We supply three-phase UPS units of 160 to 225 kVA to data rooms and hospitals.
We need a modular battery cabinet that stands beside the UPS and carries the load when the mains fails.

1. Volume: 600 cabinets a year.
2. Battery: at least 45 kWh nominal at 480 V DC, up to 450 A, float-charged at 545 V. Use our stock 12 V, 9 Ah sealed lead-acid block: 151 x 65 x 94 mm, about 2.6 kg.
3. Space: the roof lines up with the UPS at 1,970 mm. At most 800 mm wide, and 1,000 mm deep over everything. Neighbours may stand on both sides and a wall behind.
4. Mass: at most 300 kg empty, rolled in by two people pushing with up to 500 N; at most 1,900 kg full.
5. Floor brackets, heights from the floor. Front: four M6 screws, 108 and 216 mm either side of centre, 52 mm up. Rear: two 20 mm cones, 216 mm apart, 52 mm up, and two M10 threads, 348 mm apart, 59 mm up. Both are tightened from the front.
6. UPS links, from either side: two poles at 1,208 and 1,304 mm and earth at 1,360 mm, about 500 mm behind the front, all M8. Roof brackets: three M6 along each side.
7. Service from the front only. A battery module weighs at most 35 kg. At least half the battery stays connected during a swap. A module being drawn out stops before it can tip, and is released by hand with at most 30 N.
8. Safety: with the door open in normal use, a 12 mm finger reaches nothing live. A 24 V signal from the UPS disconnects the battery until it is reset by hand; it can be padlocked off.
9. Door: opens at least 120 degrees in a row of cabinets; shut, it withstands a 500 N pull anywhere.
10. Room at 0 to 40 °C. About 100 W of float heat and any hydrogen leave without powered cooling, with at most 10 K rise.
11. Battery temperature and switch state are reported over RS-485.

# The design

**What the brief turns into**

A 480 V string is 40 blocks and holds 480 V x 9 Ah = 4.3 kWh, so 45 kWh needs eleven strings. I take twelve, for two equal halves: 51.8 kWh. At 450 A each string gives 37.5 A and each half 225 A. The load cases are a full cabinet on its feet, a half-drawn module, a 500 N pull on the door and a 500 N push on the empty frame.

**Dividing 480 V into pieces people can lift**

1. *Ten blocks a module, four modules a string.* Twenty blocks weigh 52 kg before any case, over the 35 kg limit. Eight would be light enough, but need 60 modules and plugs instead of 48. Ten blocks in two rows of five measure 755 x 130 mm. The steel case is 765 x 142 x 113 mm, and the module weighs about 30 kg.

2. *Two columns of twelve shelves, two modules to a shelf.* Three such columns need 3 x 292 = 876 mm before any posts, over the 800 mm limit. Modules two deep need 1,530 mm. One wide column would double the shelf span, and sag grows with its fourth power: sixteen times. Each bay is 290 mm wide and the shelf pitch is 133.35 mm. Between the shelf's side flanges, two modules share 3.6 mm of play.

**Carrying 1.4 tonnes in thin sheet**

3. *Sheet walls carry the shelves.* Each column hangs between two 1 mm galvanised walls, welded to 2 mm posts. A wall takes half of 720 kg; over its 664 mm foot that is about 5 MPa. The 1.2 mm shelves have ribs, side flanges and a boxed front lip.

4. *Few different parts.* The centre post, turned round, is the rear channel. One rear post serves both corners upside down. A 25th and 26th shelf serve as hold-downs over the top modules.

5. *Four feet and four castors.* Rocking on two feet at the 1,900 kg limit puts 950 kg on each; they are rated at 1,000 kg. The castors are for moving it empty.

6. *Anchorage reached through the sill.* The rear bearer's sockets slip over the cones. Two captive M10 rods, 790 mm long, run forward to knock-outs in the sill, where a socket turns them.

**Putting the switchgear where the UPS links arrive**

7. *A 220 mm breaker bay at 1,180 mm.* A bay at the bottom would need about a metre of riser bar. Here the output bars run straight across at the links' heights, with M8 nuts at both ends for a UPS on either side.

8. *Two 250 A breakers, one for each column.* A single large one would drop the whole battery for one module. Each has a 24 V shunt trip, a hand reset and a padlock attachment.

9. *Copper bars of 40 x 5 mm.* At a 10.5 mm nut hole, 147.5 mm² remain: 450 / 147.5 = 3.1 A/mm², under my limit of 3.5. A 30 mm bar would reach 4.6. Each string also has a 50 A fuse, which guards its cable against the other strings.

**Stopping a 30 kg module halfway**

10. *A spring catch on the lid.* Its ears hook the lip above after about 323 mm, with the module's middle still some 60 mm behind the shelf's edge. The leaf is 301 stainless, 24 x 0.8 mm and 130 mm to the ears. Its rate is 3EI/L³, about 0.27 N/mm, so the 4.7 mm overlap clears with under 2 N. Undercut ears, not spring force, keep it hooked.

11. *A bracket across each shelf.* One screw holds it. It bars both modules and cradles their touch-safe plugs.

**A tall door that still opens in a row**

12. *Hinge knuckles within the 700 mm width.* The door swings on four pins and opens to 134 degrees beside a neighbour.

13. *Three keepers and two rods.* A single latch at mid-height would leave the door's ends over 800 mm from any hold. With keepers at 371, 994 and 1,745 mm, no end is more than 293 mm away. A quarter turn moves both rods 24.7 mm.

14. *Slatted vents low and high.* Air needs 100 W / (1.2 x 1,005 x 10 K) = 8.3 l/s. Each vent has 162 slots of roughly 60 x 3 mm, about 0.03 m², so the speed is near 0.3 m/s. The inner covers are 43% open in their perforated fields.

**How the pieces are made**

- Posts and door skin: one section along their whole length, so punched flat, then roll formed.
- Base, top, walls, decks and brackets in the hundreds or low thousands: laser cut and folded, with open corners.
- Shelves (15,600 a year), trays and lids (28,800 each): blanked in dies, which also form ribs and barbs, then folded.
- Securing brackets, handles, catches and cover tabs: progressive dies.
- Covers, side panels and vents: turret punched, for their many holes and forms.
- Hinge leaves, keepers, rods and cam: S355, laser cut and zinc plated.
- Busbars: laser cut and tinned, with clinched nuts.
- White parts: powder coated, with earth points masked.
- Bought: battery packs, plugs, breakers, fuses, insulators, castors, feet, door handle and fasteners.

**How it goes together**

1. Weld the bearers and nuts to the base; thread in the clamp rods.
2. Weld each column on jig pins and stand both on the base.
3. Add the posts, rear channel, head plate and top; rivet the front.
4. Fit feet, castors and cable bushings.
5. Fit insulators, bars, collectors, fuses, breakers, shields and the monitoring card.
6. Fit the back and side panels; hang the coated door.
7. On site: anchor; link, with the terminal shield on that side off meanwhile; slide in the modules, fit brackets and cover tabs, plug in all but one module of each string, fit the breaker recesses, plug in the last ones, then fit the covers.

**Check against the brief**

- Energy: met, 51.8 kWh nominal against 45.
- Current: within the ratings, 225 A on each 250 A breaker and 37.5 A on each 50 A fuse, but not shown at the 50 °C possible inside; derating to be worked out and heating to be tested.
- 545 V: breakers and plugs are rated at 600 V. The bars' lower edges are only 8 mm above the earthed deck, so insulation is to be tested.
- Size: met, 1,970 mm high with the feet just taking the weight, 700 of 800 mm wide, and 886 of 1,000 mm deep from handle to rear screw heads.
- Mass: specified at 1,650 kg full. I estimate about 250 kg empty, which with 1,440 kg of modules comes nearer 1,700 kg. Both limits hold on paper; to be weighed, and the 500 N push on the frame to be tested. If a castor catches, that push from the side tips it above 250 x 9.81 x 225 / 500 = about 1,100 mm, so it needs a label to push lower.
- Floor, UPS and roof interfaces: met. M6 at 108 and 216 mm off centre and 20 mm sockets 216 mm apart, all 52 mm up; M10 rods 348 mm apart, 59 mm up; M8 poles at 1,208 and 1,304 mm, earth at 1,360 mm, 482 to 517 mm back; three M6 along each roof side.
- Module mass: met, about 30 kg of 35. Modules, breakers and fuses all come out at the front.
- Half in service: met, six of twelve strings, but the remaining column is limited to 250 A. A mains failure at 450 A would overload its breaker and fuses; whether the load can be cut before a swap is still to be asked of the buyer.
- Stop and release: position met, with under 2 N of the 30 N calculated at the ears; a hard pull is to be tested.
- Finger safety: the widest front gap is about 10 mm, at the lowest covers' corners; to be confirmed with the probe.
- Trip, hand reset and padlock: met by the breakers; the trip signal runs through the monitoring card and is tested on every cabinet.
- Door angle: met, 134 degrees against 120.
- Door pull: missed on paper. 500 N at the bottom corner puts about 500 x 916 / 623 = 735 N on the lowest keeper, which holds at 313 MPa in S355 with a yield of 355. But the 3 mm rod spans 89 mm between its guide pins there: 266 N x 55.5 mm = 14.8 Nm on the 24 mm³ left beside its window is about 615 MPa, so it would bend. Both rods need to be 5 mm thick before release, with keepers, guide pins and cam set to suit: 615 x (3/5)² = 221 MPa.
- Heat and hydrogen: to be tested at 40 °C, including the 44 mm pocket under the roof, above the frame opening.
- Reporting: provided by the card; to be tested.

Trade-offs I accept, except the first, which stays open:

- The collectors stay live with the breakers off. The terminal shield leaves 17.5 mm at each side, so it is no finger guard by itself. Both shields need separate insulating edge strips before release, to keep a 12 mm finger out at the sides and above; they go on after the shield, which only just passes the bay's front, and the heating test must include them. The model still lacks these strips, and still has the 3 mm door rods with the keepers, guide pins and cam to match. Before a recess comes out, both breakers are opened, the UPS side is isolated and that column's strings are unplugged, in that order.
- Under the breaker bay, the catch must be held down until it has passed the recess's apron.
- The fourth shelf from the bottom needs the cover above it off too.

design.py (build123d, millimetres) builds the pieces and their assembly, and ends with product, the parts list, where each made piece names the folder of its shop programs. Its other words: bodies: what moves as one, the first standing still; joins: how the copies of a body hold; joints: a tree, each at 0 in the pose drawn; after: joints that move first; holds_by: the pair that keeps a setting, or hand, or load; flexible: thin and springy; stops: copies that meet at the end of a range; loops: pins that close a linkage; cables: drawn only; order: each copy with the way it comes from, and how far; show: about six seconds of the product at work; comes_out: pulls right out; slack: loose by nature, but captive; along: threaded on before the wire is fixed; limbs: a latch, tab or flap that bends as part of its piece; carries: the load of its use; yearly: how many are made in a year; spec: the ratings, loads, sizes and flows of such a product; tools: tool points with their payload. Part 1 of 3:

FILE: design.py
"""Wide modular UPS battery cabinet: 48 modules in two columns, two breakers, a vented door."""
from math import cos, radians, sin, tan

from build123d import *


# Frame. Heights are measured from the floor, depths from the face of the front posts.
WIDTH, DEPTH, HEIGHT = 700, 824, 1970
UNDERSIDE, SILL, HEAD = 28, 87, 1924
FRAME_T, HEAVY_T, THIN_T = 2, 3, 1
BAY, CENTRE_POST, POST_X, RAIL_END, WINDOW_R = 290, 38, 337, 282, 20
COLUMN = CENTRE_POST / 2 + THIN_T + BAY / 2
EDGE = COLUMN + BAY / 2 + THIN_T
POST_WEB, POST_LIP, CENTRE_LEG, WALL_Y = 50, 72, 34, 12
M3, M4, M5, M6, M8, M10 = 3, 4, 5, 6, 8, 10  # ISO metric threads
CLEAR = {M3: 3.4, M4: 4.5, M5: 5.5, M6: 6.6, M8: 9, M10: 11}
SEAT = {M3: 4.2, M4: 7.1}  # holes for self-clinching standoffs
NUT_SEAT, PANEL_HOLE, TOOTHED, CONICAL = {M5: 6.4, M6: 8.75, M8: 10.5}, 7, 0.6, {M6: 1.5, M8: 2}  # holes for self-clinching nuts; thickness of lock washers
RIVET, SMALL_RIVET, RIVET_PLAY = 5, 4, 0.2
SILL_RIVETS = [(-272, 46), (0, 59), (272, 46)]
HEAD_RIVETS = [(-270, 1948), (0, 1939), (270, 1948)]
POST_SILL_RIVETS = [(296, 65), (325, 62)]
POST_HEAD_RIVETS = [(296, 1949), (325, 1949), (325, 1889)]
ANCHOR_HOLES, KNOCKOUTS = [(x, 52) for x in (-216, -108, 108, 216)], [(-174, 59), (174, 59)]
EARTH_SCREW, KNOCKOUT, POST_HOLE, TIE_SLOT, TIE_SPAN, TIE_X = (325, 131), 26, 6.2, (12, 3), 40, (-322.5, 3)
CONES, CONE, CLAMP_L, CLAMP_Y, CLAMP_COLLAR = [(-108, 52), (108, 52)], 20, 790, 18, 27  # the rear anchorage
BAYING = [(x, y) for x in (-295, 295) for y in (100, DEPTH / 2, DEPTH - 100)]
WALL_FLANGE, WALL_CLEAR, PLUG_WELD, FLANGE_WELDS = 17, 68, 8, (126, 5)
GROMMET, GROMMET_BORE, GROMMET_Z, RISER_Y, SNAP = 15.9, 12.7, 14, 25, 4
POST_HOLES = [(325.5, 281 + 270 * i) for i in range(6)]
CENTRE_HOLES = [(0, 123 + 295.5 * i) for i in range(7)]
HINGE_TIES, CENTRE_TIES = (387, 510, 777, 1044, 1527, 1694), (248, 514, 780, 1047, 1527, 1793)
BEARER_W, FOOT, CASTOR, STEM, STEM_PITCH, WHEEL, TRAIL = 130, (320, 41), (240, 67), 12, 1.75, 60, 15
PAD_H, FOOT_HEX, FOOT_H = 9, 31, 110  # heights of the pad, the hexagon and the stem
PILOT = (14.8, 1.25)  # of a weld nut DIN 929 M12
BEARER_Z = SILL - FRAME_T - HEAVY_T

# Outer panels
SEAM, PANEL_DEPTH, DIMPLE, SPACER = (UNDERSIDE + HEIGHT) / 2, 12.5, (14, 4), (12, 7)
PANEL_H = (HEIGHT - UNDERSIDE - 1) / 2
PANEL_SCREW = (36, 822)  # from the front or back, and from the seam
HOOK_Y, HOOK_NECK, HOOK_BARB, HOOK_SLIDE = 26, 8, 5, 4.5
BACK_X, BACK_INSET, BACK_BOTTOM = 322, 150, 78

# Shelves, modules and securing brackets
TIERS, PITCH = (113, 646.4, 1400), 133.35
SHELF_ROWS = [z + i * PITCH for z in TIERS for i in range(4)]
HOLD_DOWN = SHELF_ROWS[-1] + PITCH
SHELF_Y, SHELF_L, SHELF_T, LIP, LIP_RETURN, STOP_H = 38, 768, 1.2, 16, 9, 20
RIB, RIB_ROWS, JIG_PIN, JIG_HOLES = (190, 10, 4), [100 + 185 * i for i in range(4)], 4, [(60, 9), (700, 9)]
LIP_SCREW, LIP_SLOT_X, LIP_SLOT, BRACKET_TIES = -LIP / 2, 126, (18, 4), [(-130, 16), (8, 16)]
BRACKET_LEFT, BRACKET_WINDOW, BRACKET_SLIDE, TONGUE_W, BRACKET_LUG = -137, 52, 5, 9, (6, 58, 70)
MODULE_W, MODULE_L, MODULE_H, MODULE_X = 142, 765, 113, 71.6
MODULE_Y = SHELF_Y + SHELF_L - MODULE_L
LID_SKIRT, BARB_Z, BARBS, BARB, BARB_RISE = 16, 103, (83, 383, 683), (8, 4), 10
CORNER_TAB, CORNER_Z, LAP = 28, (8, 92), 0.1
CATCH_T, CATCH_R, CATCH_W, CATCH_Y, CATCH_FOOT, CATCH_L, CATCH_PRESS = 0.8, 3.2, 24, 200, 25, 130, 2.5
EAR_L, EAR_H, EAR_TAIL, EAR_UNDERCUT, CATCH_WINDOW, CATCH_ROOM = 28, 9, 3, 3, (37, 161), 7.5
LEAD_X, LEAD_Z, BUSH, LEAD, PACK_W = 11, 106, 10, 6, 137
STRAP_T, HANDLE_T, HANDLE_W, HANDLE_H, HANDLE_OUT, HANDLE_FOOT, HANDLE_Z = 1.5, 2.5, 86, 28, 28, 17, 41
CRADLE_W, CRADLE_Z, CRADLE_LIP, BRACKET_TOP = 60, 58, 74, 74
PLUG_L, PLUG_H, PLUG_T, PLUG_X, PLUG_GRIP, PLUG_NOSE, POLE_Z = 58, 46, 18, -11, 26, 20, 14
PULLED, PLUG_TILT = 204, 50

# Covers; heights are measured from the lower screws
COVER_W, COVER_Z, COVER_SPAN, COVER_BOTTOM, COVER_STEP, COVER_TOP = 286, 61, 401, -85, 429, 458
COVER_X, EAR_X, EAR_R, EAR_OUT, BAND_BACK = -135.5, 156, 29, 167, 4
FIELDS, PERF, PERF_PITCH, PERF_COUNT = (38, 309.5), 4.8, (7, 6.06), 35
COVER_R, BAND_W, BAND_R, BEAD, BEAD_Z = 20, 276, 5, (262, 2, 1.5), 446
TAB_LAP, TAB_RIVET, TAB_SCREW, TAB_W, CLEAT_H, CLEAT_RIVETS = 18.8, 12.5, 10.5, 14, 136, 48
COVER_ROWS = [z + COVER_Z + dz for z in TIERS for dz in (0, COVER_SPAN)]

# Breaker bay; x is measured from the middle of a column, z from its deck
DECK, RECESS_Z, RECESS_W, RECESS_H, RECESS_D, APRON = 1180, 1296, 253, 158, 345, 53
BREAKER_X, BREAKER_Y, BREAKER, NOSE_Z, NOSE_H = 29.5, 422, (105, 70, 150), 71, 52
POLE_X, TERMINAL_Z, TERMINAL_D, POCKET, BREAKER_SCREWS, THROW = 35, (28, 124), 24, (19, 15), (22, 130), 30
TOGGLE_SUNK, BREAKER_SUNK, NOSE_OUT, PADLOCK, MOUNT_W, MOUNT_FOOT, CHEEK = 17, 20, 14, 7, 114, 25, 40
BAR_T, BAR_W, COLLECTOR_W, BAR_L, BAR_END, JOINT_X, EARTH_Z = 5, 40, 25, 616, 14, 290, 180
REAR_STUDS, INSULATORS, INSULATOR_X, INSERT, SUPPORT = (30, 60), (30, 60), 72, 12, (176, 195)
LUGS, FUSE, FUSE_TAG = (-58, -40, -22, 22, 40, 58), (15, 51), (12, 2)
BAR_Y = BREAKER_Y + REAR_STUDS[1]
SUPPORT_Y, MIDDLE_Z = BAR_Y + BAR_T + INSULATORS[0], sum(TERMINAL_Z) / 2
WINDOW_AT, WINDOW, PORT_W, LINER, LINER_RIVETS = (498, DECK + 100), (72, 202), 245, (120, 230), (96, 160)
SHIELD_Y, SHIELD, SHIELD_SCREWS = 350, (255, 195), [(-90, 15), (90, 15)]
RISER_HOLES = [z - 10 for z in SHELF_ROWS[1::2]] + [DECK + 52 + 24 * n for n in range(6)]  # at each string, then at the breaker bay
CARD_AT, CARD, CARD_HOLES, CARD_STANDOFF, GUARD_SCREW, GUARD_H = (-85, 150), (80, 60, 1.6), (72, 52), 8, 52, 32
CARD_Z = CARD_STANDOFF - SHELF_T
CARD_TERMINALS, TERMINAL_PITCH, CARD_R = {"J1": (-34.5, 11), "J2": (-34.5, -11), "J3": (34.5, 14), "J4": (34.5, 0), "J5": (34.5, -13)}, 3.5, 2
CARD_SWITCH, LINK_PLUG, LINK_PLUG_AT, LINK_SCREW, LINK_FLANGE = (5, -20), (24, 16, 12), (20, CARD_AT[1]), 15, 2

# Door, as it stands when shut
DOOR_W, DOOR_FACE, DOOR_BACK, DOOR_BOTTOM, DOOR_T, DOOR_LIP, DOOR_OPEN = 690, -26, -3.6, 78, 1.2, 12, 134
RAILS, RAIL_SLOT, RAIL_SLOTS = (25, 33), (14, 3), (-213, -71, 71, 213)
STIFFENER_X, SLOT_X, SLOT_W, STIFFENER_SCREW, LOCK_WINDOW = 270, 320, 26, 290, (296, 333, 1083, 1307)
STIFFENER_Z = DOOR_BOTTOM + RAILS[0] + 0.5
STIFFENER_ROWS = (116, 337, 577, 797, 1038, 1258, 1498, 1728, 1916)
ROUND_SLOTS = [(148, 308), (452, 552), (693, 793), (941, 1042), (1828, 1908)]
ARCHED_SLOTS = [(324, 420), (595, 676), (846, 912), (1382, 1501), (1543, 1661), (1709, 1807)]
VENT_Z, VENT_T, LOUVRE, LOUVRE_PITCH, LOUVRE_COUNT = (215, 1829), 0.8, (68, 6.4, 4), (72, 8.2), (6, 27)
VENT_OPENING = (LOUVRE_PITCH[0] * LOUVRE_COUNT[0], LOUVRE_PITCH[1] * LOUVRE_COUNT[1] + 1)
STRIP_X, STRIP_H, STRIP_EAR, STRIP_BAND = 250, 32, 214, 12
STRIP_Z, STRIP_STUDS = (326, 1706), [(x, z) for x in (-241, 241) for z in (11, 23)]
DOOR_STUDS = [(x, z) for x in (-238, 238) for z in (1488, 1694)] + [(-SLOT_X, 165)]  # the last takes the earth braid
HINGES, HINGE_H, KNUCKLE, KNUCKLE_R, KNUCKLE_ROOT, LEAF_X, PIVOT_Y = (282, 639, 1414, 1771), 50, 12, 2.6, 6, -319, -35
PIVOT_X = FRAME_T + KNUCKLE_R - WIDTH / 2
HINGE_SCREWS, LEAF_STUDS = ([(x, dz) for dz in (-15, 15)] for x in (-327.5, -318.5))
LEAF_NOTCH, HINGE_PIN, PIN_GROOVE = (-337.5, -12), 5, (4, HINGE_H + 0.5, 0.75)
KEEPERS, KEEPER_X, KEEPER_H, KEEPER_RIVET = (371, 994, 1745), 322, 36, (326.5, 29)
NECK, BARB_FLAT, BARB_TIP, TOE, LOCKED, OPEN = 4, 9, 13, 4, 6.5, 15.5  # from the middle of a keeper, as the edges of a rod's window
LOCK_X, LOCK_Z, CRANK, CRANK_PIN, SQUARE, BARREL, ROD_Y, ROD_W, ROD_T = 318, 1166, 17.5, 5, 8, 22, -17, 24, 3
CAM_R, CAM_T, SPINDLE, CRANK_PIN_L, CRANK_PRESS, ROD_START, ROD_REACH = 23, 4, 12, 8, 0.03, 47, (671, 905)
STROKE = 2 * CRANK * sin(radians(45))
JOURNAL, GROOVE, GUIDE_D, PLAY, RUN, GUIDE_CAM, GUIDE_KEEPER = 6, 5, 12, 0.3, 0.5, 60, (-49, 40)
GUIDES = sorted([LOCK_Z - GUIDE_CAM, LOCK_Z + GUIDE_CAM] + [z + (d if z > LOCK_Z else -d) for z in KEEPERS for d in GUIDE_KEEPER])
SKIN = DOOR_FACE + DOOR_T
GUIDE_H = ROD_Y - SKIN
HANDLE_REACH, DOOR_WIDE = 32, 267.2  # at that angle the handle meets the side panel

FRONT, SIDES, COLUMNS = Plane.XZ, (-1, 1), (-COLUMN, COLUMN)
LOW = (Align.CENTER, Align.CENTER, Align.MIN)
HIGH = (Align.CENTER, Align.CENTER, Align.MAX)


class Folded(BaseSketchObject):
    """Section of a sheet that lies to the left of the points, bent with an inner radius of r, or of one thickness."""

    def __init__(self, points, t, r=None):
        p, r = [Vector(q) for q in points], r or t
        ways = [(b - a).normalized() for a, b in zip(p, p[1:])]
        setbacks = [0, *[(r + t if m.cross(n).Z > 0 else r) * abs(m.cross(n).Z) / (1 + m.dot(n)) for m, n in zip(ways, ways[1:])], 0]
        with BuildSketch() as section:
            with BuildLine():
                skins = [[Line(p[i] + way * setbacks[i] + Vector(-way.Y, way.X) * depth, p[i + 1] - way * setbacks[i + 1] + Vector(-way.Y, way.X) * depth)
                          for i, way in enumerate(ways)] for depth in (0, t)]
                for a, b in [pair for flats in skins for pair in zip(flats, flats[1:])]:
                    TangentArc(a @ 1, b @ 0, tangent=a % 1)
                Line(skins[0][0] @ 0, skins[1][0] @ 0)
                Line(skins[0][-1] @ 1, skins[1][-1] @ 1)
            make_face()
        super().__init__(section.sketch)


class Span(BaseSketchObject):
    """A rectangle between two x and two y."""

    def __init__(self, x0, x1, y0, y1, r=0, mode=Mode.ADD):
        with BuildSketch() as box, Locations(((x0 + x1) / 2, (y0 + y1) / 2)):
            RectangleRounded(abs(x1 - x0), abs(y1 - y0), r) if r else Rectangle(abs(x1 - x0), abs(y1 - y0))
        super().__init__(box.sketch, mode=mode)


class Holes(BaseSketchObject):
    """Circles of one diameter."""

    def __init__(self, d, points, mode=Mode.ADD):
        super().__init__(Sketch([Face(Wire.make_circle(d / 2, Plane((x, y, 0)))) for x, y in points]), mode=mode)


def cut_through(depth):
    extrude(amount=depth, both=True, mode=Mode.SUBTRACT)


def mirrored(points, side):
    return [(side * x, z) for x, z in points]


def pan(w, length, h, t, end_w=None, inset=None, lip=0):
    """A sheet under z = 0 with four flanges bent down, and open corners; a lip returns inward from the front flange."""
    with BuildPart() as p:
        with BuildSketch(Plane.XZ):
            Folded([(w / 2, -h), (w / 2, 0), (-w / 2, 0), (-w / 2, -h)], t)
        extrude(amount=length / 2 - (inset or 2.5 * t), both=True)
        with BuildSketch(Plane.YZ):
            Folded([(length / 2, -h), (length / 2, 0), (-length / 2, 0), (-length / 2, -h)] + ([(lip - length / 2, -h)] if lip else []), t)
        extrude(amount=(end_w or w - 5 * t) / 2, both=True)
    return p.part


def emboss(plane, length, w, h, t):
    """A rib pressed up from the plane: its outside, and the hollow under it."""
    with BuildPart() as p:
        with BuildSketch(plane):
            SlotOverall(length + 2 * h, w + 2 * h)
        extrude(amount=h, taper=45)
    return p.part, Pos(plane.z_dir * -t) * p.part


# ---------------------------------------------------------------- frame
def end_pan(z, h):
    # The flanges of the walls are plug welded through its holes
    with BuildPart() as p:
        add(Pos(0, DEPTH / 2, z) * pan(2 * (POST_X - FRAME_T), DEPTH, h, FRAME_T, 2 * RAIL_END - 0.5))
        with BuildSketch(Plane.XY.offset(z)), Locations([(x, DEPTH / 2) for x in COLUMNS]):
            with GridLocations(BAY + WALL_FLANGE + 2 * THIN_T, FLANGE_WELDS[0], 2, FLANGE_WELDS[1]):
                Circle(PLUG_WELD / 2)
        cut_through(FRAME_T)
    return p.part


def stems(point):
    return [(sx * point[0], y) for sx in (-1, 1) for y in (point[1], DEPTH - point[1])]


def make_base():
    """The knock-outs in its sill give a socket the way to the clamp rods."""
    with BuildPart() as p:
        add(end_pan(SILL, SILL - UNDERSIDE))
        with BuildSketch(FRONT):
            with Locations(KNOCKOUTS):
                Circle(KNOCKOUT / 2)
                Circle(KNOCKOUT / 2 - FRAME_T, mode=Mode.SUBTRACT)
                Rectangle(KNOCKOUT + 2, FRAME_T, mode=Mode.SUBTRACT)
            Holes(RIVET + RIVET_PLAY, SILL_RIVETS)
            Holes(CLEAR[M6], ANCHOR_HOLES)
        cut_through(FRAME_T)
        with BuildSketch(FRONT.offset(-DEPTH)):
            Holes(CONE + 1, CONES)
            Holes(CLEAR[M10] + 1, KNOCKOUTS)
        cut_through(FRAME_T)
        with BuildSketch(Plane.XY.offset(SILL)):
            Holes(PILOT[0] + 0.1, stems(FOOT) + stems(CASTOR))
        cut_through(FRAME_T)
    return p.part


def bearer():
    # Channel under the base that carries the feet and castors, and guides the clamp rods
    y0, y1, z = FRAME_T, FRAME_T + BEARER_W, SILL - FRAME_T
    with BuildPart() as p:
        with BuildSketch(Plane.YZ):
            Folded([(y1, UNDERSIDE), (y1, z), (y0, z), (y0, UNDERSIDE)], HEAVY_T)
        extrude(amount=POST_X - 3 * FRAME_T, both=True)
        with BuildSketch(FRONT):
            Holes(CLEAR[M10], KNOCKOUTS)
        cut_through(y1)
        with BuildSketch(Plane.XY.offset(z)):
            Holes(PILOT[0] + 0.1, stems(FOOT))
            Holes(STEM + 0.5, stems(CASTOR))
        cut_through(HEAVY_T)
    return p.part


def make_front_bearer():
    with BuildPart() as p:
        add(bearer())
        with BuildSketch(FRONT):
            Holes(RIVET + RIVET_PLAY, SILL_RIVETS + POST_SILL_RIVETS + mirrored(POST_SILL_RIVETS, -1))
            Holes(NUT_SEAT[M6], ANCHOR_HOLES)  # M6 for the front floor bracket
            Holes(KNOCKOUT - 2, KNOCKOUTS)
        cut_through(10)
    return p.part


def make_rear_bearer():
    # Its sockets go over the cones of the rear floor bracket. The two M10 clamp rods are then pushed back and screwed into
    # that bracket from the front, until their collars press this flange on it
    with BuildPart() as p:
        add(bearer())
        with BuildSketch(FRONT):
            Holes(CONE, CONES)
        cut_through(10)
    return p.part


def make_top():
    with BuildPart() as p:
        add(end_pan(HEIGHT, HEIGHT - HEAD))
        with BuildSketch(FRONT):
            Holes(RIVET + RIVET_PLAY, HEAD_RIVETS)
        cut_through(FRAME_T)
        with BuildSketch(Plane.XY.offset(HEIGHT)):
            Holes(NUT_SEAT[M6], BAYING)  # M6 for the brackets that join the next cabinet
        cut_through(FRAME_T)
    return p.part


def make_head_plate():
    # Ties the three front posts to the top, from behind
    x = POST_X - 2 * FRAME_T
    with BuildPart() as p:
        with BuildSketch(FRONT.offset(-FRAME_T)) as plate:
            Span(-x, x, HEAD + 2, HEIGHT - 6)
            Span(-55, 55, HEAD - 3, HEAD + 2)
            for x0, x1 in ((-x, -EDGE - 3), (-12, 12), (EDGE + 3, x)):
                Span(x0, x1, HEAD - 52, HEAD + 2)
            fillet(plate.vertices(), 1.5)
            Holes(RIVET + RIVET_PLAY, HEAD_RIVETS + POST_HEAD_RIVETS + mirrored(POST_HEAD_RIVETS, -1), Mode.SUBTRACT)
        extrude(amount=-HEAVY_T)
    return p.part


def corner_post(flange, hook_y):
    """The section of the corner posts, as it stands at the front right."""
    lip = EDGE + FRAME_T
    with BuildPart() as p:
        with BuildSketch(Plane.XY.offset(UNDERSIDE)):
            Folded([(flange, 0), (POST_X, 0), (POST_X, POST_WEB), (lip, POST_WEB), (lip, POST_LIP)], FRAME_T)
        extrude(amount=HEIGHT - UNDERSIDE)
        with BuildSketch(Plane.YZ.offset(POST_X)):
            Span(POST_WEB - 5, POST_LIP, UNDERSIDE, SILL)
            Span(POST_WEB - 5, POST_LIP, HEIGHT + UNDERSIDE - SILL, HEIGHT)
        cut_through(POST_X - EDGE)
        with BuildSketch(Plane.YZ.offset(POST_X)):
            Holes(SPACER[1] + 0.1, [(PANEL_SCREW[0], SEAM + s * PANEL_SCREW[1]) for s in SIDES])
            with Locations((hook_y, SEAM)):
                Rectangle(HOOK_NECK + 2 * HOOK_BARB + 2, 5)
        cut_through(FRAME_T)
    return p.part


def front_post():
    with BuildPart() as p:
        add(corner_post(RAIL_END, HOOK_Y + HOOK_SLIDE))
        with BuildSketch(FRONT):
            Span(0, EDGE, SILL, HEAD, WINDOW_R)
            Holes(RIVET + RIVET_PLAY, POST_SILL_RIVETS + POST_HEAD_RIVETS)
            Holes(POST_HOLE, POST_HOLES)
            Holes(NUT_SEAT[M5], [EARTH_SCREW])
        cut_through(FRAME_T)
    return p.part


def tie_slots(x, rows):
    with BuildSketch() as slots, Locations([(x, z) for z in rows]), GridLocations(0, TIE_SPAN, 1, 2):
        SlotOverall(*TIE_SLOT, rotation=90)
    return slots.sketch


def make_hinge_post():
    with BuildPart() as p:
        add(mirror(front_post(), Plane.YZ, mode=Mode.PRIVATE))
        with BuildSketch(FRONT):
            add(tie_slots(TIE_X[0], HINGE_TIES))
            Holes(NUT_SEAT[M5], [(x, z + dz) for z in HINGES for x, dz in HINGE_SCREWS])
            Holes(CLEAR[M4], [(-EDGE - TAB_RIVET, z) for z in COVER_ROWS + [RECESS_Z]])
        cut_through(FRAME_T)
    return p.part


def make_latch_post():
    with BuildPart() as p:
        add(front_post())
        with BuildSketch(FRONT):
            Holes(NUT_SEAT[M5], [(COLUMN + EAR_X, z) for z in COVER_ROWS])
            Holes(SMALL_RIVET + RIVET_PLAY, [(EDGE + TAB_RIVET, RECESS_Z + s * CLEAT_RIVETS) for s in (-1, 1)])
            with Locations([(0, z) for z in KEEPERS]):
                Span(KEEPER_X - PLAY, KEEPER_X + 2 * FRAME_T + PLAY, -KEEPER_H / 2 - PLAY, KEEPER_H / 2 + TOE + PLAY)
                Holes(SMALL_RIVET + RIVET_PLAY, [KEEPER_RIVET])
        cut_through(FRAME_T)
    return p.part


BACK_ROWS = (UNDERSIDE + BACK_INSET, SEAM - BACK_INSET, SEAM + BACK_INSET, HEIGHT - BACK_INSET)
BACK_SCREWS = [(x, z) for x in (-BACK_X, BACK_X) for z in BACK_ROWS] + CENTRE_HOLES[2:5:2]

def make_rear_post():
    # Rolled in one length; upside down it serves the other corner
    with BuildPart() as p:
        add(corner_post(EDGE, HOOK_Y - HOOK_SLIDE))
        with BuildSketch(FRONT):
            Holes(NUT_SEAT[M5], [(BACK_X, z) for z in BACK_ROWS])
        cut_through(FRAME_T)
    return p.part


def make_centre_post():
    # Turned round it is the rear channel too, where two of its holes take the nuts of the back panel
    x = CENTRE_POST / 2
    with BuildPart() as p:
        with BuildSketch(Plane.XY.offset(SILL)):
            Folded([(-x, CENTRE_LEG), (-x, 0), (x, 0), (x, CENTRE_LEG)], FRAME_T)
        extrude(amount=HEAD - SILL)
        with BuildSketch(FRONT):  # windows for the tabs, the cleat and the head plate
            with Locations([(0, z) for z in COVER_ROWS + [RECESS_Z]]):
                Span(x - 4.5, x, -TAB_W / 2 - 0.3, TAB_W / 2 + 0.3)
            Span(-x, 4.5 - x, RECESS_Z - CLEAT_H / 2 - 0.3, RECESS_Z + CLEAT_H / 2 + 0.3)
            for s in (-1, 1):
                Span(s * x, s * (x - 4.5), HEAD - 4, HEAD)
        cut_through(8)
        with BuildSketch(Plane.YZ.offset(x)), Locations([(RISER_Y, z) for z in RISER_HOLES]):  # notches for the grommets
            Rectangle(GROMMET + 5, GROMMET + 9)
        cut_through(FRAME_T)
        with BuildSketch(FRONT):
            add(tie_slots(TIE_X[1], CENTRE_TIES))
            Holes(NUT_SEAT[M5], CENTRE_HOLES + [(EAR_X - COLUMN, z) for z in COVER_ROWS])
            Holes(CLEAR[M4], [(x - TAB_RIVET, z) for z in COVER_ROWS + [RECESS_Z]])
            Holes(SMALL_RIVET + RIVET_PLAY, [(TAB_RIVET - x, RECESS_Z + s * CLEAT_RIVETS) for s in (-1, 1)])
        cut_through(FRAME_T)
    return p.part


def wall():
    # Carries one side of a column's shelves, which jig pins set through the small holes. It is plug welded to the centre post
    # and the rear channel from the bay; its window passes the busbars
    half, top = DEPTH / 2 - WALL_Y, HEIGHT - FRAME_T
    with BuildPart() as p:
        with BuildSketch(FRONT.offset(-DEPTH / 2)):
            Folded([(WALL_FLANGE, top), (0, top), (0, SILL), (WALL_FLANGE, SILL)], THIN_T)
        extrude(amount=half - WALL_CLEAR, both=True)
        with BuildSketch(Plane.YZ):
            Span(WALL_Y, DEPTH - WALL_Y, SILL + 3, top - 3)
        extrude(amount=THIN_T)
        with BuildSketch(Plane.YZ):
            with Locations(WINDOW_AT):
                RectangleRounded(*WINDOW, 4)
                with GridLocations(*LINER_RIVETS, 2, 2):
                    Circle(SNAP / 2)
            Holes(GROMMET, [(CARD_AT[1], DECK + GROMMET_Z)])
            Holes(JIG_PIN, [(SHELF_Y + y, z + dz) for z in SHELF_ROWS + [HOLD_DOWN] for y, dz in JIG_HOLES])
            Holes(PLUG_WELD, [(DEPTH / 2 + s * (DEPTH - WALL_Y - CENTRE_LEG) / 2, z + PITCH / 2) for s in SIDES for z in SHELF_ROWS])
        cut_through(THIN_T)
    return p.part


def make_left_wall():
    # The strings' cables pass its grommets, and rise inside the post, out of the modules' way
    with BuildPart() as p:
        add(mirror(wall(), Plane.YZ, mode=Mode.PRIVATE))
        with BuildSketch(Plane.YZ):
            Holes(GROMMET, [(RISER_Y, z) for z in RISER_HOLES])
        cut_through(THIN_T)
    return p.part


def make_right_wall():
    # Its slots take the lugs of the securing brackets
    with BuildPart() as p:
        add(wall())
        with BuildSketch(Plane.YZ), Locations([(SHELF_Y - STRAP_T / 2, z) for z in SHELF_ROWS]):
            Span(-STRAP_T, STRAP_T, BRACKET_LUG[1] - 1.5, BRACKET_LUG[2] + 1.5)
        cut_through(THIN_T)
    return p.part


def make_shelf():
    """Its side flanges guide the modules and its rear flange stops them; the boxed lip takes the catches of the modules below."""
    x = BAY / 2
    with BuildPart() as p:
        with BuildSketch(Plane.YZ):
            Folded([(SHELF_L, STOP_H), (SHELF_L, 0), (0, 0), (0, -LIP), (LIP_RETURN, -LIP)], SHELF_T)
        extrude(amount=x - 2.5 * SHELF_T, both=True)
        with BuildSketch(FRONT.offset(-2.5 * SHELF_T)):
            Folded([(-x, LIP), (-x, -SHELF_T), (x, -SHELF_T), (x, LIP)], SHELF_T)
        extrude(amount=4 * SHELF_T - SHELF_L)
        for y in RIB_ROWS:
            rib, hollow = emboss(Plane((0, y, -SHELF_T), (1, 0, 0), (0, 0, -1)), *RIB, SHELF_T)
            add(rib)
            add(hollow, mode=Mode.SUBTRACT)
        with BuildSketch(FRONT):
            Holes(NUT_SEAT[M5], [(0, LIP_SCREW)])
            with Locations((0, LIP_SCREW)), GridLocations(2 * LIP_SLOT_X, 0, 2, 1):
                SlotOverall(*LIP_SLOT)
        cut_through(3)
        with BuildSketch(Plane.YZ):
            Holes(JIG_PIN, JIG_HOLES)
        cut_through(x)
    return p.part


PANEL_HOLES = [(s * (DEPTH / 2 - PANEL_SCREW[0]), (PANEL_H + 1) / 2 - PANEL_SCREW[1]) for s in SIDES]
PORT_AT = (0, SEAM + (PANEL_H + 1) / 2 - WINDOW_AT[1])


def make_side_panel():
    """Two screws, sunk in dimples, hold one end; two hooks on the flange at the seam hold the other."""
    y, neck = PANEL_H / 2, WIDTH / 2 - POST_X + FRAME_T + 1
    with BuildPart() as p:
        add(pan(DEPTH, PANEL_H, PANEL_DEPTH, THIN_T))
        with BuildSketch(FRONT.offset(-y)), GridLocations(DEPTH - 2 * HOOK_Y, 0, 2, 1):
            Span(-HOOK_NECK / 2, HOOK_NECK / 2, -neck, -PANEL_DEPTH)
            Span(-HOOK_NECK / 2 - HOOK_BARB, HOOK_NECK / 2 + HOOK_BARB, -neck - 5, -neck)
        extrude(amount=THIN_T)
        for hole in PANEL_HOLES:
            dimple, hollow = emboss(Plane((*hole, -THIN_T), (1, 0, 0), (0, 0, -1)), DIMPLE[0], *DIMPLE, THIN_T)
            add(dimple)
            add(hollow, mode=Mode.SUBTRACT)
        with BuildSketch():
            Holes(PANEL_HOLE, PANEL_HOLES)
        cut_through(PANEL_DEPTH)
    return p.part


def make_port_panel():
    # Upper panel of a side that stands against the UPS or the next cabinet, left or right; the link bars and the signal
    # cable pass its port, and the two panels close round them
    with BuildPart() as p:
        add(make_side_panel())
        with BuildSketch(), Locations(PORT_AT):
            Rectangle(PORT_W, WINDOW[1])
        cut_through(THIN_T)
    return p.part


def make_back_panel():
    # Flat, so that the cabinet can stand against a wall
    with BuildPart() as p:
        with BuildSketch(FRONT):
            Span(-POST_X, POST_X, BACK_BOTTOM, HEIGHT, 3)
            Holes(PANEL_HOLE, BACK_SCREWS, Mode.SUBTRACT)
        extrude(amount=-THIN_T)
    return p.part


def joggled(h, d, fixings):
    """Fixed behind a post whose edge is at x = 0, and stepped forward to its face."""
    with BuildPart() as p:
        with BuildSketch():
            Folded([(-TAB_LAP, FRAME_T), (0, FRAME_T), (FRAME_T / tan(radians(25)), 0), (TAB_SCREW + 7, 0)], FRAME_T)
        extrude(amount=h / 2, both=True)
        with BuildSketch(FRONT):
            Holes(d, [(-TAB_RIVET, z) for z in fixings])
            Holes(NUT_SEAT[M5], [(TAB_SCREW, 0)])
        cut_through(2 * FRAME_T)
    return p.part


def make_cover_tab():
    """Tapped for one screw: it comes off to let the bracket and the module behind it straight out."""
    return joggled(TAB_W, M4, [0])


def make_recess_cleat():
    return joggled(CLEAT_H, SMALL_RIVET + RIVET_PLAY, [-CLEAT_RIVETS, CLEAT_RIVETS])


# ---------------------------------------------------------------- covers and modules
def perforations():
    n, (dx, dz) = PERF_COUNT, PERF_PITCH
    return [((i + row % 2 / 2 - n // 2) * dx, z + (row - n // 2) * dz) for z in FIELDS for row in range(n) for i in range(n - row % 2)]


def make_cover():
    """Its top band is stepped back to tuck behind the cover above."""
    x, root = COVER_W / 2, COVER_STEP - 2
    with BuildPart() as band:
        with BuildSketch(Plane.YZ):
            Folded([(0, root), (0, COVER_STEP), (BAND_BACK, COVER_STEP + BAND_BACK), (BAND_BACK, COVER_TOP)], THIN_T)
        extrude(amount=BAND_W / 2, both=True)
        fillet(band.edges().filter_by(Axis.Y).group_by(Axis.Z)[-1], BAND_R)
        rib, hollow = emboss(Plane((0, BAND_BACK - THIN_T, BEAD_Z), (1, 0, 0), (0, -1, 0)), *BEAD, THIN_T)
        add(rib)
        add(hollow, mode=Mode.SUBTRACT)
    with BuildSketch() as face:
        Span(-x, x, COVER_BOTTOM, root)
        fillet(face.vertices().group_by(Axis.Y)[0], COVER_R)
        Holes(2 * EAR_R, [(EAR_OUT - EAR_R, z) for z in (0, COVER_SPAN)])
        Span(-x, EAR_OUT, root, COVER_TOP, mode=Mode.SUBTRACT)
        Holes(CLEAR[M6], [(sx, z) for sx in (COVER_X, EAR_X) for z in (0, COVER_SPAN)], Mode.SUBTRACT)
    holes = face.face().inner_wires() + [Wire.make_circle(PERF / 2, Plane((u, v, 0))) for u, v in perforations()]
    with BuildPart() as p:
        extrude(FRONT * Face(face.face().outer_wire(), holes), THIN_T, (0, -1, 0), clean=False)
        add(band.part, clean=False)
    return p.part


def make_bracket():
    """Bars the two modules of a shelf, and cradles their plugs. Slid to the right, its hooks go behind the shelf's lip and its lug into the wall."""
    x, out, root = COVER_W / 2, STRAP_T + PLUG_T, CRADLE_Z + STRAP_T + 1.5
    tongue, behind = LIP_SCREW - STRAP_T + 0.25, SHELF_T + 1
    with BuildPart() as p:
        with BuildSketch(FRONT):
            Span(BRACKET_LEFT, x, -LIP, BRACKET_TOP, 3)
            Span(x - 3, x + BRACKET_LUG[0], *BRACKET_LUG[1:], 1.5)
            with GridLocations(2 * MODULE_X, 0, 2, 1):
                Span(-BRACKET_WINDOW, BRACKET_WINDOW, 0, root, 1, Mode.SUBTRACT)
            for s in SIDES:
                Span(s * (LIP_SLOT_X - LIP_SLOT[0] + 3), s * x, -LIP, tongue + 2.5 * STRAP_T, mode=Mode.SUBTRACT)
            Holes(CLEAR[M5], [(0, LIP_SCREW)], Mode.SUBTRACT)
            with Locations(BRACKET_TIES):
                SlotOverall(LIP_SLOT[0], TIE_SLOT[1], rotation=90, mode=Mode.SUBTRACT)
        extrude(amount=STRAP_T)
        for s in SIDES:
            with BuildSketch(Plane.YZ.offset(s * MODULE_X)):
                Folded([(-STRAP_T, root), (-STRAP_T, CRADLE_Z), (-out, CRADLE_Z), (-out, CRADLE_LIP)], STRAP_T)
            extrude(amount=CRADLE_W / 2, both=True)
            end = s * LIP_SLOT_X + (LIP_SLOT[0] - LIP_SLOT[1]) / 2
            with BuildSketch(Plane.YZ.offset(end)):
                Folded([(-STRAP_T, 0), (-STRAP_T, tongue), (behind, tongue)], STRAP_T)
            extrude(amount=-TONGUE_W)
            with BuildSketch(Plane.XY.offset(tongue)):
                Span(end - TONGUE_W, end + BRACKET_SLIDE, behind, behind + 4.5)
            extrude(amount=STRAP_T)
        fillet(p.edges().filter_by(Axis.Y).filter_by_position(Axis.Y, -2 * out, -out).group_by(Axis.Z)[-1], 4)
    return p.part


def make_tray():
    # Tabs of the sides are spot welded behind both ends, and carry the pull of the handle
    x, y = MODULE_W / 2, THIN_T + LAP
    with BuildPart() as tab:
        with BuildSketch(Plane.XY.offset(CORNER_Z[0])):
            Folded([(x - CORNER_TAB, y), (x, y), (x, y + CORNER_TAB)], THIN_T)
        extrude(amount=CORNER_Z[1] - CORNER_Z[0])
        mirror(about=Plane.YZ)
        mirror(about=FRONT.offset(-MODULE_L / 2))
    with BuildPart() as p:
        add(Location((0, MODULE_L / 2, 0), (0, 180, 0)) * pan(MODULE_W, MODULE_L, MODULE_H, THIN_T, inset=y + 2 * THIN_T))
        add(tab.part)
        with BuildSketch(FRONT):  # the front covers the open corners
            Span(-MODULE_W / 2, MODULE_W / 2, 3, MODULE_H)
        extrude(amount=-THIN_T)
        with BuildSketch(FRONT), Locations((-LEAD_X, LEAD_Z + BUSH / 2), (LEAD_X, LEAD_Z + BUSH / 2)):
            SlotOverall(2 * BUSH, BUSH, rotation=90)
        cut_through(THIN_T)
        with BuildSketch(Plane.YZ), Locations([(y, BARB_Z - 0.2) for y in BARBS]):
            RectangleRounded(BARB[0] + 3, BARB[1] + 0.8, 0.5)
        cut_through(MODULE_W)
    return p.part


def make_lid():
    # Its lanced barbs snap into the windows of the tray
    x, z, tip = MODULE_W / 2 - THIN_T, BARB[1] / 2, BARB[1] * tan(radians(BARB_RISE))
    with BuildPart() as p:
        with BuildSketch(FRONT.offset(-1.5)):
            Folded([(x, MODULE_H - LID_SKIRT), (x, MODULE_H), (-x, MODULE_H), (-x, MODULE_H - LID_SKIRT)], THIN_T)
        extrude(amount=3 - MODULE_L)
        with BuildSketch(Plane.YZ), Locations([(y, BARB_Z) for y in BARBS]):
            Rectangle(*BARB)
        cut_through(MODULE_W)
        with BuildSketch(*[Plane((0, y, BARB_Z), (s, 0, 0), (0, -s, 0)) for s in (-1, 1) for y in BARBS]):
            Polygon((x - THIN_T, -z), (x, -z), (x + tip, z), (x + tip - THIN_T, z), align=None)
        extrude(amount=BARB[0] / 2, both=True)
        with BuildSketch(Plane.XY.offset(MODULE_H)):
            add(catch_window())
        cut_through(THIN_T)
    return p.part


def catch_window():
    with BuildSketch() as window:
        Span(-CATCH_WINDOW[0] / 2, CATCH_WINDOW[0] / 2, CATCH_Y, CATCH_Y + CATCH_WINDOW[1], 2)
    return window.sketch


def make_catch():
    # Leaf of spring-hard strip, spot welded on the lid. Its undercut ears hook the lip above while the module's weight is still on the shelf;
    # a finger presses it into the lid's window to let go, and its ramps duck under the lip on the way in
    t, x, root = CATCH_T, CATCH_W / 2 + CATCH_R + 2 * CATCH_T, CATCH_R + 1.5 * CATCH_T
    with BuildPart() as p:
        with BuildSketch():
            Span(-CATCH_W / 2, CATCH_W / 2, -CATCH_FOOT, CATCH_L + EAR_L, 3)
        extrude(amount=t)
        with BuildSketch(FRONT.offset(-CATCH_L)):
            Folded([(-x, EAR_H), (-x, 0), (x, 0), (x, EAR_H)], t, CATCH_R)
        extrude(amount=-EAR_L)
        with BuildSketch(Plane.YZ.offset(-x), Plane.YZ.offset(x - t)), Locations((CATCH_L, 0)):
            Polygon((0, root), (0, EAR_H), (-EAR_UNDERCUT, EAR_H), (-EAR_UNDERCUT, EAR_H - 1), align=None)
        extrude(amount=t)
        with BuildSketch(Plane.YZ), Locations((CATCH_L, 0)):
            Polygon((0, EAR_H), (EAR_L, EAR_TAIL), (EAR_L, EAR_H), align=None)
        cut_through(x)
    return p.part


def make_handle():
    # Its feet are long enough for the electrodes of two spot welds each, and run on behind the bracket
    x, foot = HANDLE_W / 2, HANDLE_W / 2 + HANDLE_FOOT
    with BuildPart() as p:
        with BuildSketch():
            inner, out = x - HANDLE_T, HANDLE_T - HANDLE_OUT
            Folded([(foot, 0), (inner, 0), (inner, out), (-inner, out), (-inner, 0), (-foot, 0)], HANDLE_T)
        extrude(amount=HANDLE_H / 2, both=True)
    return p.part


def make_battery_pack():
    # Ten blocks of 151 x 65 x 94 in two rows, linked and fused, in their liner between foam end pads
    with BuildPart() as p:
        with BuildSketch(FRONT.offset(-2.3)):
            Span(-PACK_W / 2, PACK_W / 2, THIN_T, MODULE_H - 1.5, 2)
        extrude(amount=4.6 - MODULE_L)
        with BuildSketch(FRONT):  # bushes of the two leads
            Holes(BUSH - 0.2, [(-LEAD_X, LEAD_Z), (LEAD_X, LEAD_Z)])
        extrude(amount=3, both=True)
        with BuildSketch(Plane.XY.offset(MODULE_H)):  # the liner dips under the catch
            add(catch_window())
        cut_through(CATCH_ROOM)
    return p.part


def plug_body(length):
    with BuildPart() as p:
        Box(length, PLUG_T, PLUG_H, align=(Align.MIN, Align.CENTER, Align.CENTER))
        chamfer(p.edges().filter_by(Axis.X), 1.5)
    return p.part


def make_module_plug():
    with BuildPart() as p:
        add(plug_body(PLUG_L))
        Box(2 * PLUG_NOSE, PLUG_T - 4, PLUG_H - 4, mode=Mode.SUBTRACT)
        with BuildSketch(FRONT):
            Holes(3.7, [(PLUG_L / 2, 0)])
        cut_through(PLUG_T)
    return p.part


def make_harness_plug():
    with BuildPart() as p:
        add(Pos(-PLUG_GRIP, 0, 0) * plug_body(PLUG_GRIP))
        Box(2 * PLUG_NOSE, PLUG_T - 4, PLUG_H - 4)
    return p.part


# ---------------------------------------------------------------- breaker bay
def make_recess_side():
    with BuildPart() as p:
        with BuildSketch():
            Folded([(COVER_W / 2, 0), (RECESS_W / 2 + THIN_T, 0), (RECESS_W / 2 + THIN_T, RECESS_D)], THIN_T)
        extrude(amount=RECESS_H / 2, both=True)
        with BuildSketch(FRONT):
            Holes(CLEAR[M6], [(-COVER_X, 0)])
        cut_through(THIN_T)
    return p.part


def make_recess_floor():
    z = -RECESS_H / 2
    with BuildPart() as p:
        with BuildSketch(Plane.YZ):
            Folded([(RECESS_D, z), (-THIN_T, z), (-THIN_T, z - APRON)], THIN_T)
        extrude(amount=RECESS_W / 2 + THIN_T, both=True)
        with BuildSketch(FRONT) as apron:
            Span(-COVER_W / 2, COVER_W / 2, z - APRON, z - 2.5)
            fillet(apron.vertices().group_by(Axis.Y)[0], 5)
        extrude(amount=THIN_T)
    return p.part


def make_recess_hood():
    z = RECESS_H / 2
    with BuildPart() as p:
        with BuildSketch(Plane.YZ):
            Folded([(RECESS_D + THIN_T, -z - THIN_T), (RECESS_D + THIN_T, z), (-THIN_T, z)], THIN_T)
        extrude(amount=RECESS_W / 2, both=True)
        with BuildSketch(FRONT.offset(-RECESS_D)), Locations((BREAKER_X, DECK + NOSE_Z - RECESS_Z)):
            Rectangle(BREAKER[0] + 3, NOSE_H + 3)
        cut_through(THIN_T)
    return p.part


CARD_POSTS = [(sx * CARD_HOLES[0] / 2, sy * CARD_HOLES[1] / 2) for sx in (-1, 1) for sy in (-1, 1)]


def make_deck():
    # Floor of the breaker bay. It has a shelf's gauge and boxed lip, which the catches of the modules below hook
    with BuildPart() as p:
        add(Pos(0, SHELF_Y + SHELF_L / 2, 0) * pan(BAY, SHELF_L, LIP, SHELF_T, lip=LIP_RETURN))
        with BuildSketch():
            Holes(NUT_SEAT[M5], [(x, SHIELD_Y - y) for x, y in SHIELD_SCREWS])
            with Locations(LINK_PLUG_AT):
                Holes(NUT_SEAT[M5], [(0, -LINK_SCREW), (0, LINK_SCREW)])
            with Locations(CARD_AT):
                Holes(SEAT[M3], CARD_POSTS)
                Holes(NUT_SEAT[M5], [(0, -GUARD_SCREW), (0, GUARD_SCREW)])
        cut_through(SHELF_T)
    return p.part


def upright(w, h, t, cheek):
    """Stands on the deck by a foot toward +y and two cheeks toward -y."""
    x, relief = w / 2, 2.5 * t
    with BuildPart() as p:
        with BuildSketch(Plane.YZ):
            Folded([(0, h), (0, 0), (MOUNT_FOOT, 0)], t)
        extrude(amount=x - relief, both=True)
        with BuildSketch(Plane.XY.offset(relief)):
            Folded([(x, -cheek), (x, t), (-x, t), (-x, -cheek)], t)
        extrude(amount=h - relief)
        with BuildSketch(), GridLocations(w - t, 0, 2, 1):
            Span(-t / 2, t / 2, -cheek, -relief)
        extrude(amount=relief)
    return p.part


# Plus passes the left pole downward and minus the right pole upward: each terminal with the length of its rear stud
TERMINALS = [(s * POLE_X, z, REAR_STUDS[(s > 0) == (z > MIDDLE_Z)]) for s in SIDES for z in TERMINAL_Z]

def make_breaker_mount():
    # Its holes pass the breaker's rear studs
    with BuildPart() as p:
        add(upright(MOUNT_W, BREAKER[2], FRAME_T, CHEEK))
        with BuildSketch(FRONT):
            Holes(NUT_SEAT[M5], [(0, z) for z in BREAKER_SCREWS])
            Holes(TERMINAL_D + 3, [(x, z) for x, z, _ in TERMINALS])
        cut_through(FRAME_T)
    return p.part


def make_bar_support():
    # Carries the insulators of the output bars and the collectors, and the earth bar
    with BuildPart() as p:
        add(upright(*SUPPORT, FRAME_T, CHEEK))
        with BuildSketch(FRONT):
            Holes(CLEAR[M8], [(s * INSULATOR_X, z) for s in SIDES for z in (*TERMINAL_Z, MIDDLE_Z)])
            Holes(NUT_SEAT[M8], [(0, EARTH_Z)])
        cut_through(FRAME_T)
    return p.part


def make_terminal_shield():
    # Earthed wall between all bare copper and the front of the bay, where the card is set and wired
    with BuildPart() as p:
        add(upright(*SHIELD, THIN_T, CHEEK / 2))
        with BuildSketch(FRONT), Locations((-BREAKER_X, NOSE_Z)):
            Rectangle(BREAKER[0] + 3, NOSE_H + 3)
        cut_through(THIN_T)
        with BuildSketch():
            Holes(CLEAR[M6], SHIELD_SCREWS)
        cut_through(THIN_T)
    return p.part


def make_breaker():
    # Moulded-case breaker. Its four sleeved rear studs are bolted to the bars from the front, through pockets in the case;
    # a padlock through the two eyes keeps the toggle off
    w, d, h = BREAKER
    with BuildPart() as p:
        with BuildSketch(FRONT):
            Span(-w / 2, w / 2, 1, h + 1, 2)
        extrude(amount=d)
        with BuildSketch(FRONT.offset(d)), Locations((0, NOSE_Z)):
            Rectangle(w, NOSE_H)
        extrude(amount=NOSE_OUT)
        with BuildSketch(FRONT.offset(d + NOSE_OUT)), Locations((0, NOSE_Z)):
            Rectangle(12.6, 2 * (TOGGLE_SUNK * sin(radians(THROW / 2)) + 3) / cos(radians(THROW / 2)))
        cut_through(TOGGLE_SUNK + 6.3)
        with BuildSketch(FRONT.offset(d)):
            Holes(10, [(0, z) for z in BREAKER_SCREWS])
        cut_through(BREAKER_SUNK)
        with BuildSketch(FRONT):
            Holes(CLEAR[M5], [(0, z) for z in BREAKER_SCREWS])
        cut_through(d)
        with BuildSketch(FRONT.offset(d + NOSE_OUT)), Locations((0, NOSE_Z)):
            Rectangle(w, 1)
        cut_through(1)
        with BuildSketch(Plane.YZ.offset(-11), Plane.YZ.offset(8)), Locations((-d - NOSE_OUT, NOSE_Z + 2)):
            Span(-2 * PADLOCK, 3, -PADLOCK, PADLOCK, 2)
            Holes(PADLOCK, [(-PADLOCK, 0)], Mode.SUBTRACT)
        extrude(amount=3)
        for x, z, length in TERMINALS:
            with BuildSketch(FRONT):
                Holes(TERMINAL_D, [(x, z)])
            extrude(amount=-length)
        for bore, y in (POCKET, (CLEAR[M8], -REAR_STUDS[1])):
            with BuildSketch(FRONT.offset(y)):
                Holes(bore, [(x, z) for x, z, _ in TERMINALS])
            extrude(amount=2 * d, mode=Mode.SUBTRACT)
    return p.part


def make_toggle():
    with BuildPart() as p:
        with BuildSketch(Plane.YZ):
            Circle(6)
            Span(-32, 0, -3, 3)
        extrude(amount=6, both=True)
    return p.part


def busbar(w, bolts, nuts=()):
    # Stands on edge. The link to the next cabinet is bolted on from the front, inside the bay, into an M8 nut at each end
    with BuildPart() as p:
        with BuildSketch():
            RectangleRounded(BAR_L, w, 3)
            Holes(NUT_SEAT[M8], [(x, 0) for x in (-JOINT_X, JOINT_X)], Mode.SUBTRACT)
            with Locations([(x + BREAKER_X, 0) for x in COLUMNS]):
                for d, x in [(CLEAR[M8], x) for x in bolts] + [(NUT_SEAT[M8], x) for x in nuts]:
                    Holes(d, [(x, 0)], Mode.SUBTRACT)
        extrude(amount=BAR_T)
    return p.part


def make_output_bar():
    # Has the holes of both poles, so it serves as plus or minus. Its joints lie in the breaker bay, not low at the side
    return busbar(BAR_W, (-INSULATOR_X, INSULATOR_X), (-POLE_X, POLE_X))


def make_earth_bar():
    return busbar(COLLECTOR_W, [0])


def make_collector():
    # Gathers one pole of six strings; bolted to the breaker by its arm and to an insulator by its middle
    w, arm, end = COLLECTOR_W / 2, TERMINAL_Z[1] - MIDDLE_Z, LUGS[-1] + 10
    with BuildPart() as p:
        with BuildSketch() as bar:
            Span(-INSULATOR_X - w, w - INSULATOR_X, -end, end)
            Span(-INSULATOR_X, BAR_END - POLE_X, arm - w, arm + w)
            fillet(bar.vertices(), 3)
            Holes(NUT_SEAT[M8], [(-POLE_X, arm)], Mode.SUBTRACT)
            Holes(CLEAR[M8], [(-INSULATOR_X, 0)], Mode.SUBTRACT)
            Holes(NUT_SEAT[M6], [(-INSULATOR_X, y) for y in LUGS], Mode.SUBTRACT)
        extrude(amount=BAR_T)
    return p.part


def make_string_fuse():
    # Ends each string's plus cable, and guards it against the other strings
    w, t = FUSE_TAG
    with BuildPart() as p:
        with BuildSketch():
            Span(-BAR_END - w, w / 2 + 1, -w / 2, w / 2, 2)
            Circle(CLEAR[M6] / 2, mode=Mode.SUBTRACT)
        extrude(amount=t)
        with BuildSketch(Plane.YZ.offset(-BAR_END)):
            Holes(FUSE[0], [(0, t / 2)])
        extrude(amount=-FUSE[1])
    return p.part


def make_insulator(h):
    with BuildPart() as p:
        with BuildSketch():
            RegularPolygon(12.5, 6, major_radius=False, rotation=30)
        extrude(amount=h)
        Cylinder(M8 / 2, INSERT, align=LOW, mode=Mode.SUBTRACT)
        with Locations((0, 0, h)):
            Cylinder(M8 / 2, INSERT, align=HIGH, mode=Mode.SUBTRACT)
    return p.part


def make_monitor_card():
    # Watches the breakers and the temperature
    with BuildPart() as p:
        with BuildSketch():
            RectangleRounded(*CARD[:2], CARD_R)
            Holes(3.2, CARD_POSTS, Mode.SUBTRACT)
        extrude(amount=CARD[2])
    return p.part


def make_card_guard():
    # Screwed over the card, open at both ends for its cables, and over the address switch
    y, foot, h = GUARD_SCREW - 12, GUARD_SCREW + 9, GUARD_H
    with BuildPart() as p:
        with BuildSketch(Plane.YZ):
            Folded([(-foot, 0), (-y, 0), (-y, h), (y, h), (y, 0), (foot, 0)], THIN_T)
        extrude(amount=CARD[0] / 2 + 2, both=True)
        with BuildSketch():
            Holes(CLEAR[M6], [(0, -GUARD_SCREW), (0, GUARD_SCREW)])
            Holes(16, [CARD_SWITCH])
        cut_through(h + THIN_T)
    return p.part


def make_isolation_sheet():
    # Closes the busbar window of an outer wall, and is taken off where cabinets meet
    with BuildPart() as p:
        with BuildSketch():
            RectangleRounded(*LINER, 5)
            with GridLocations(*LINER_RIVETS, 2, 2):
                Circle(SNAP / 2 + 0.4, mode=Mode.SUBTRACT)
        extrude(amount=THIN_T)
    return p.part


# ---------------------------------------------------------------- door
STIFFENER_SCREWS = [(s * STIFFENER_SCREW, z) for s in (-1, 1) for z in STIFFENER_ROWS]
VENT_STUDS = [(x, z + dz) for z in STRIP_Z for x, dz in STRIP_STUDS]
HINGE_STUDS = [(x, z + dz) for z in HINGES for x, dz in LEAF_STUDS]


def make_door_skin():
    x, lip = DOOR_W / 2, DOOR_W / 2 - DOOR_LIP
    with BuildPart() as p:
        with BuildSketch(Plane.XY.offset(DOOR_BOTTOM)):
            Folded([(-lip, DOOR_BACK), (-x, DOOR_BACK), (-x, DOOR_FACE), (x, DOOR_FACE), (x, DOOR_BACK), (lip, DOOR_BACK)], DOOR_T)
        extrude(amount=HEIGHT - DOOR_BOTTOM)
        with BuildSketch(FRONT.offset(-DOOR_FACE)):
            with Locations([(0, z) for z in VENT_Z]):
                RectangleRounded(*VENT_OPENING, 1)
            Holes(SEAT[M4], STIFFENER_SCREWS)
            Holes(M4, VENT_STUDS + HINGE_STUDS)
            Holes(M5, DOOR_STUDS)
            Holes(JOURNAL + 0.2, [(LOCK_X, z) for z in GUIDES])
            add(Pos(LOCK_X, LOCK_Z) * double_d(BARREL + PLAY))
        cut_through(DOOR_T)
        with BuildSketch(*[Plane.XY.offset(z) for z in HINGES]):  # notches for the hinges
            Span(-x, LEAF_NOTCH[0], DOOR_FACE, LEAF_NOTCH[1])
        cut_through(HINGE_H / 2 - KNUCKLE + 1.5)
    return p.part


def double_d(d):
    with BuildSketch() as hole:
        Circle(d / 2)
        Rectangle(d - 2, d, mode=Mode.INTERSECT)
    return hole.sketch


def end_rail(h):
    # Closes an end of the door, which is too long to be folded on all four sides
    with BuildPart() as p:
        with BuildSketch(Plane.YZ):
            Folded([(DOOR_BACK, -h), (DOOR_BACK, 0), (SKIN, 0)], DOOR_T)
        extrude(amount=DOOR_W / 2 - DOOR_LIP, both=True)
        with BuildSketch(FRONT.offset(-DOOR_BACK)), Locations([(x, 4.5 - h) for x in RAIL_SLOTS]):
            SlotOverall(*RAIL_SLOT)
        cut_through(DOOR_T)
    return p.part


def make_bottom_rail():
    return end_rail(RAILS[0])


def make_top_rail():
    return end_rail(RAILS[1])


def stiffener():
    """Its slots clear the hinges, the keepers and the heads of the cover screws."""
    y, x0, x1 = DOOR_BACK - DOOR_T, SLOT_X - SLOT_W / 2, SLOT_X + SLOT_W / 2
    with BuildPart() as p:
        with BuildSketch(Plane.XY.offset(STIFFENER_Z)):
            Folded([(DOOR_W / 2 - 4, y), (STIFFENER_X, y), (STIFFENER_X, SKIN + 1)], DOOR_T)
        extrude(amount=HEIGHT - DOOR_BOTTOM - sum(RAILS) - 1)
        with BuildSketch(FRONT.offset(-y)):
            for z0, z1 in ROUND_SLOTS + ARCHED_SLOTS:
                with Locations((SLOT_X, (z0 + z1) / 2)):
                    SlotOverall(z1 - z0, SLOT_W, rotation=90)
            for z0, _ in ARCHED_SLOTS:
                Span(x0, x1, z0, z0 + SLOT_W)
            Span(*LOCK_WINDOW, 1)
            Holes(5.2, STIFFENER_SCREWS)
        cut_through(DOOR_T)
        with BuildSketch(FRONT):  # parts the flange into two lengths for the brake
            Span(0, STIFFENER_X + 2.5 * DOOR_T, SEAM - 1, SEAM + 1)
        cut_through(-DOOR_FACE)
    return p.part


def make_latch_stiffener():
    with BuildPart() as p:
        add(stiffener())
        with BuildSketch(FRONT):
            Holes(20, [(SLOT_X + 4, COVER_ROWS[1])])
        cut_through(10)
    return p.part
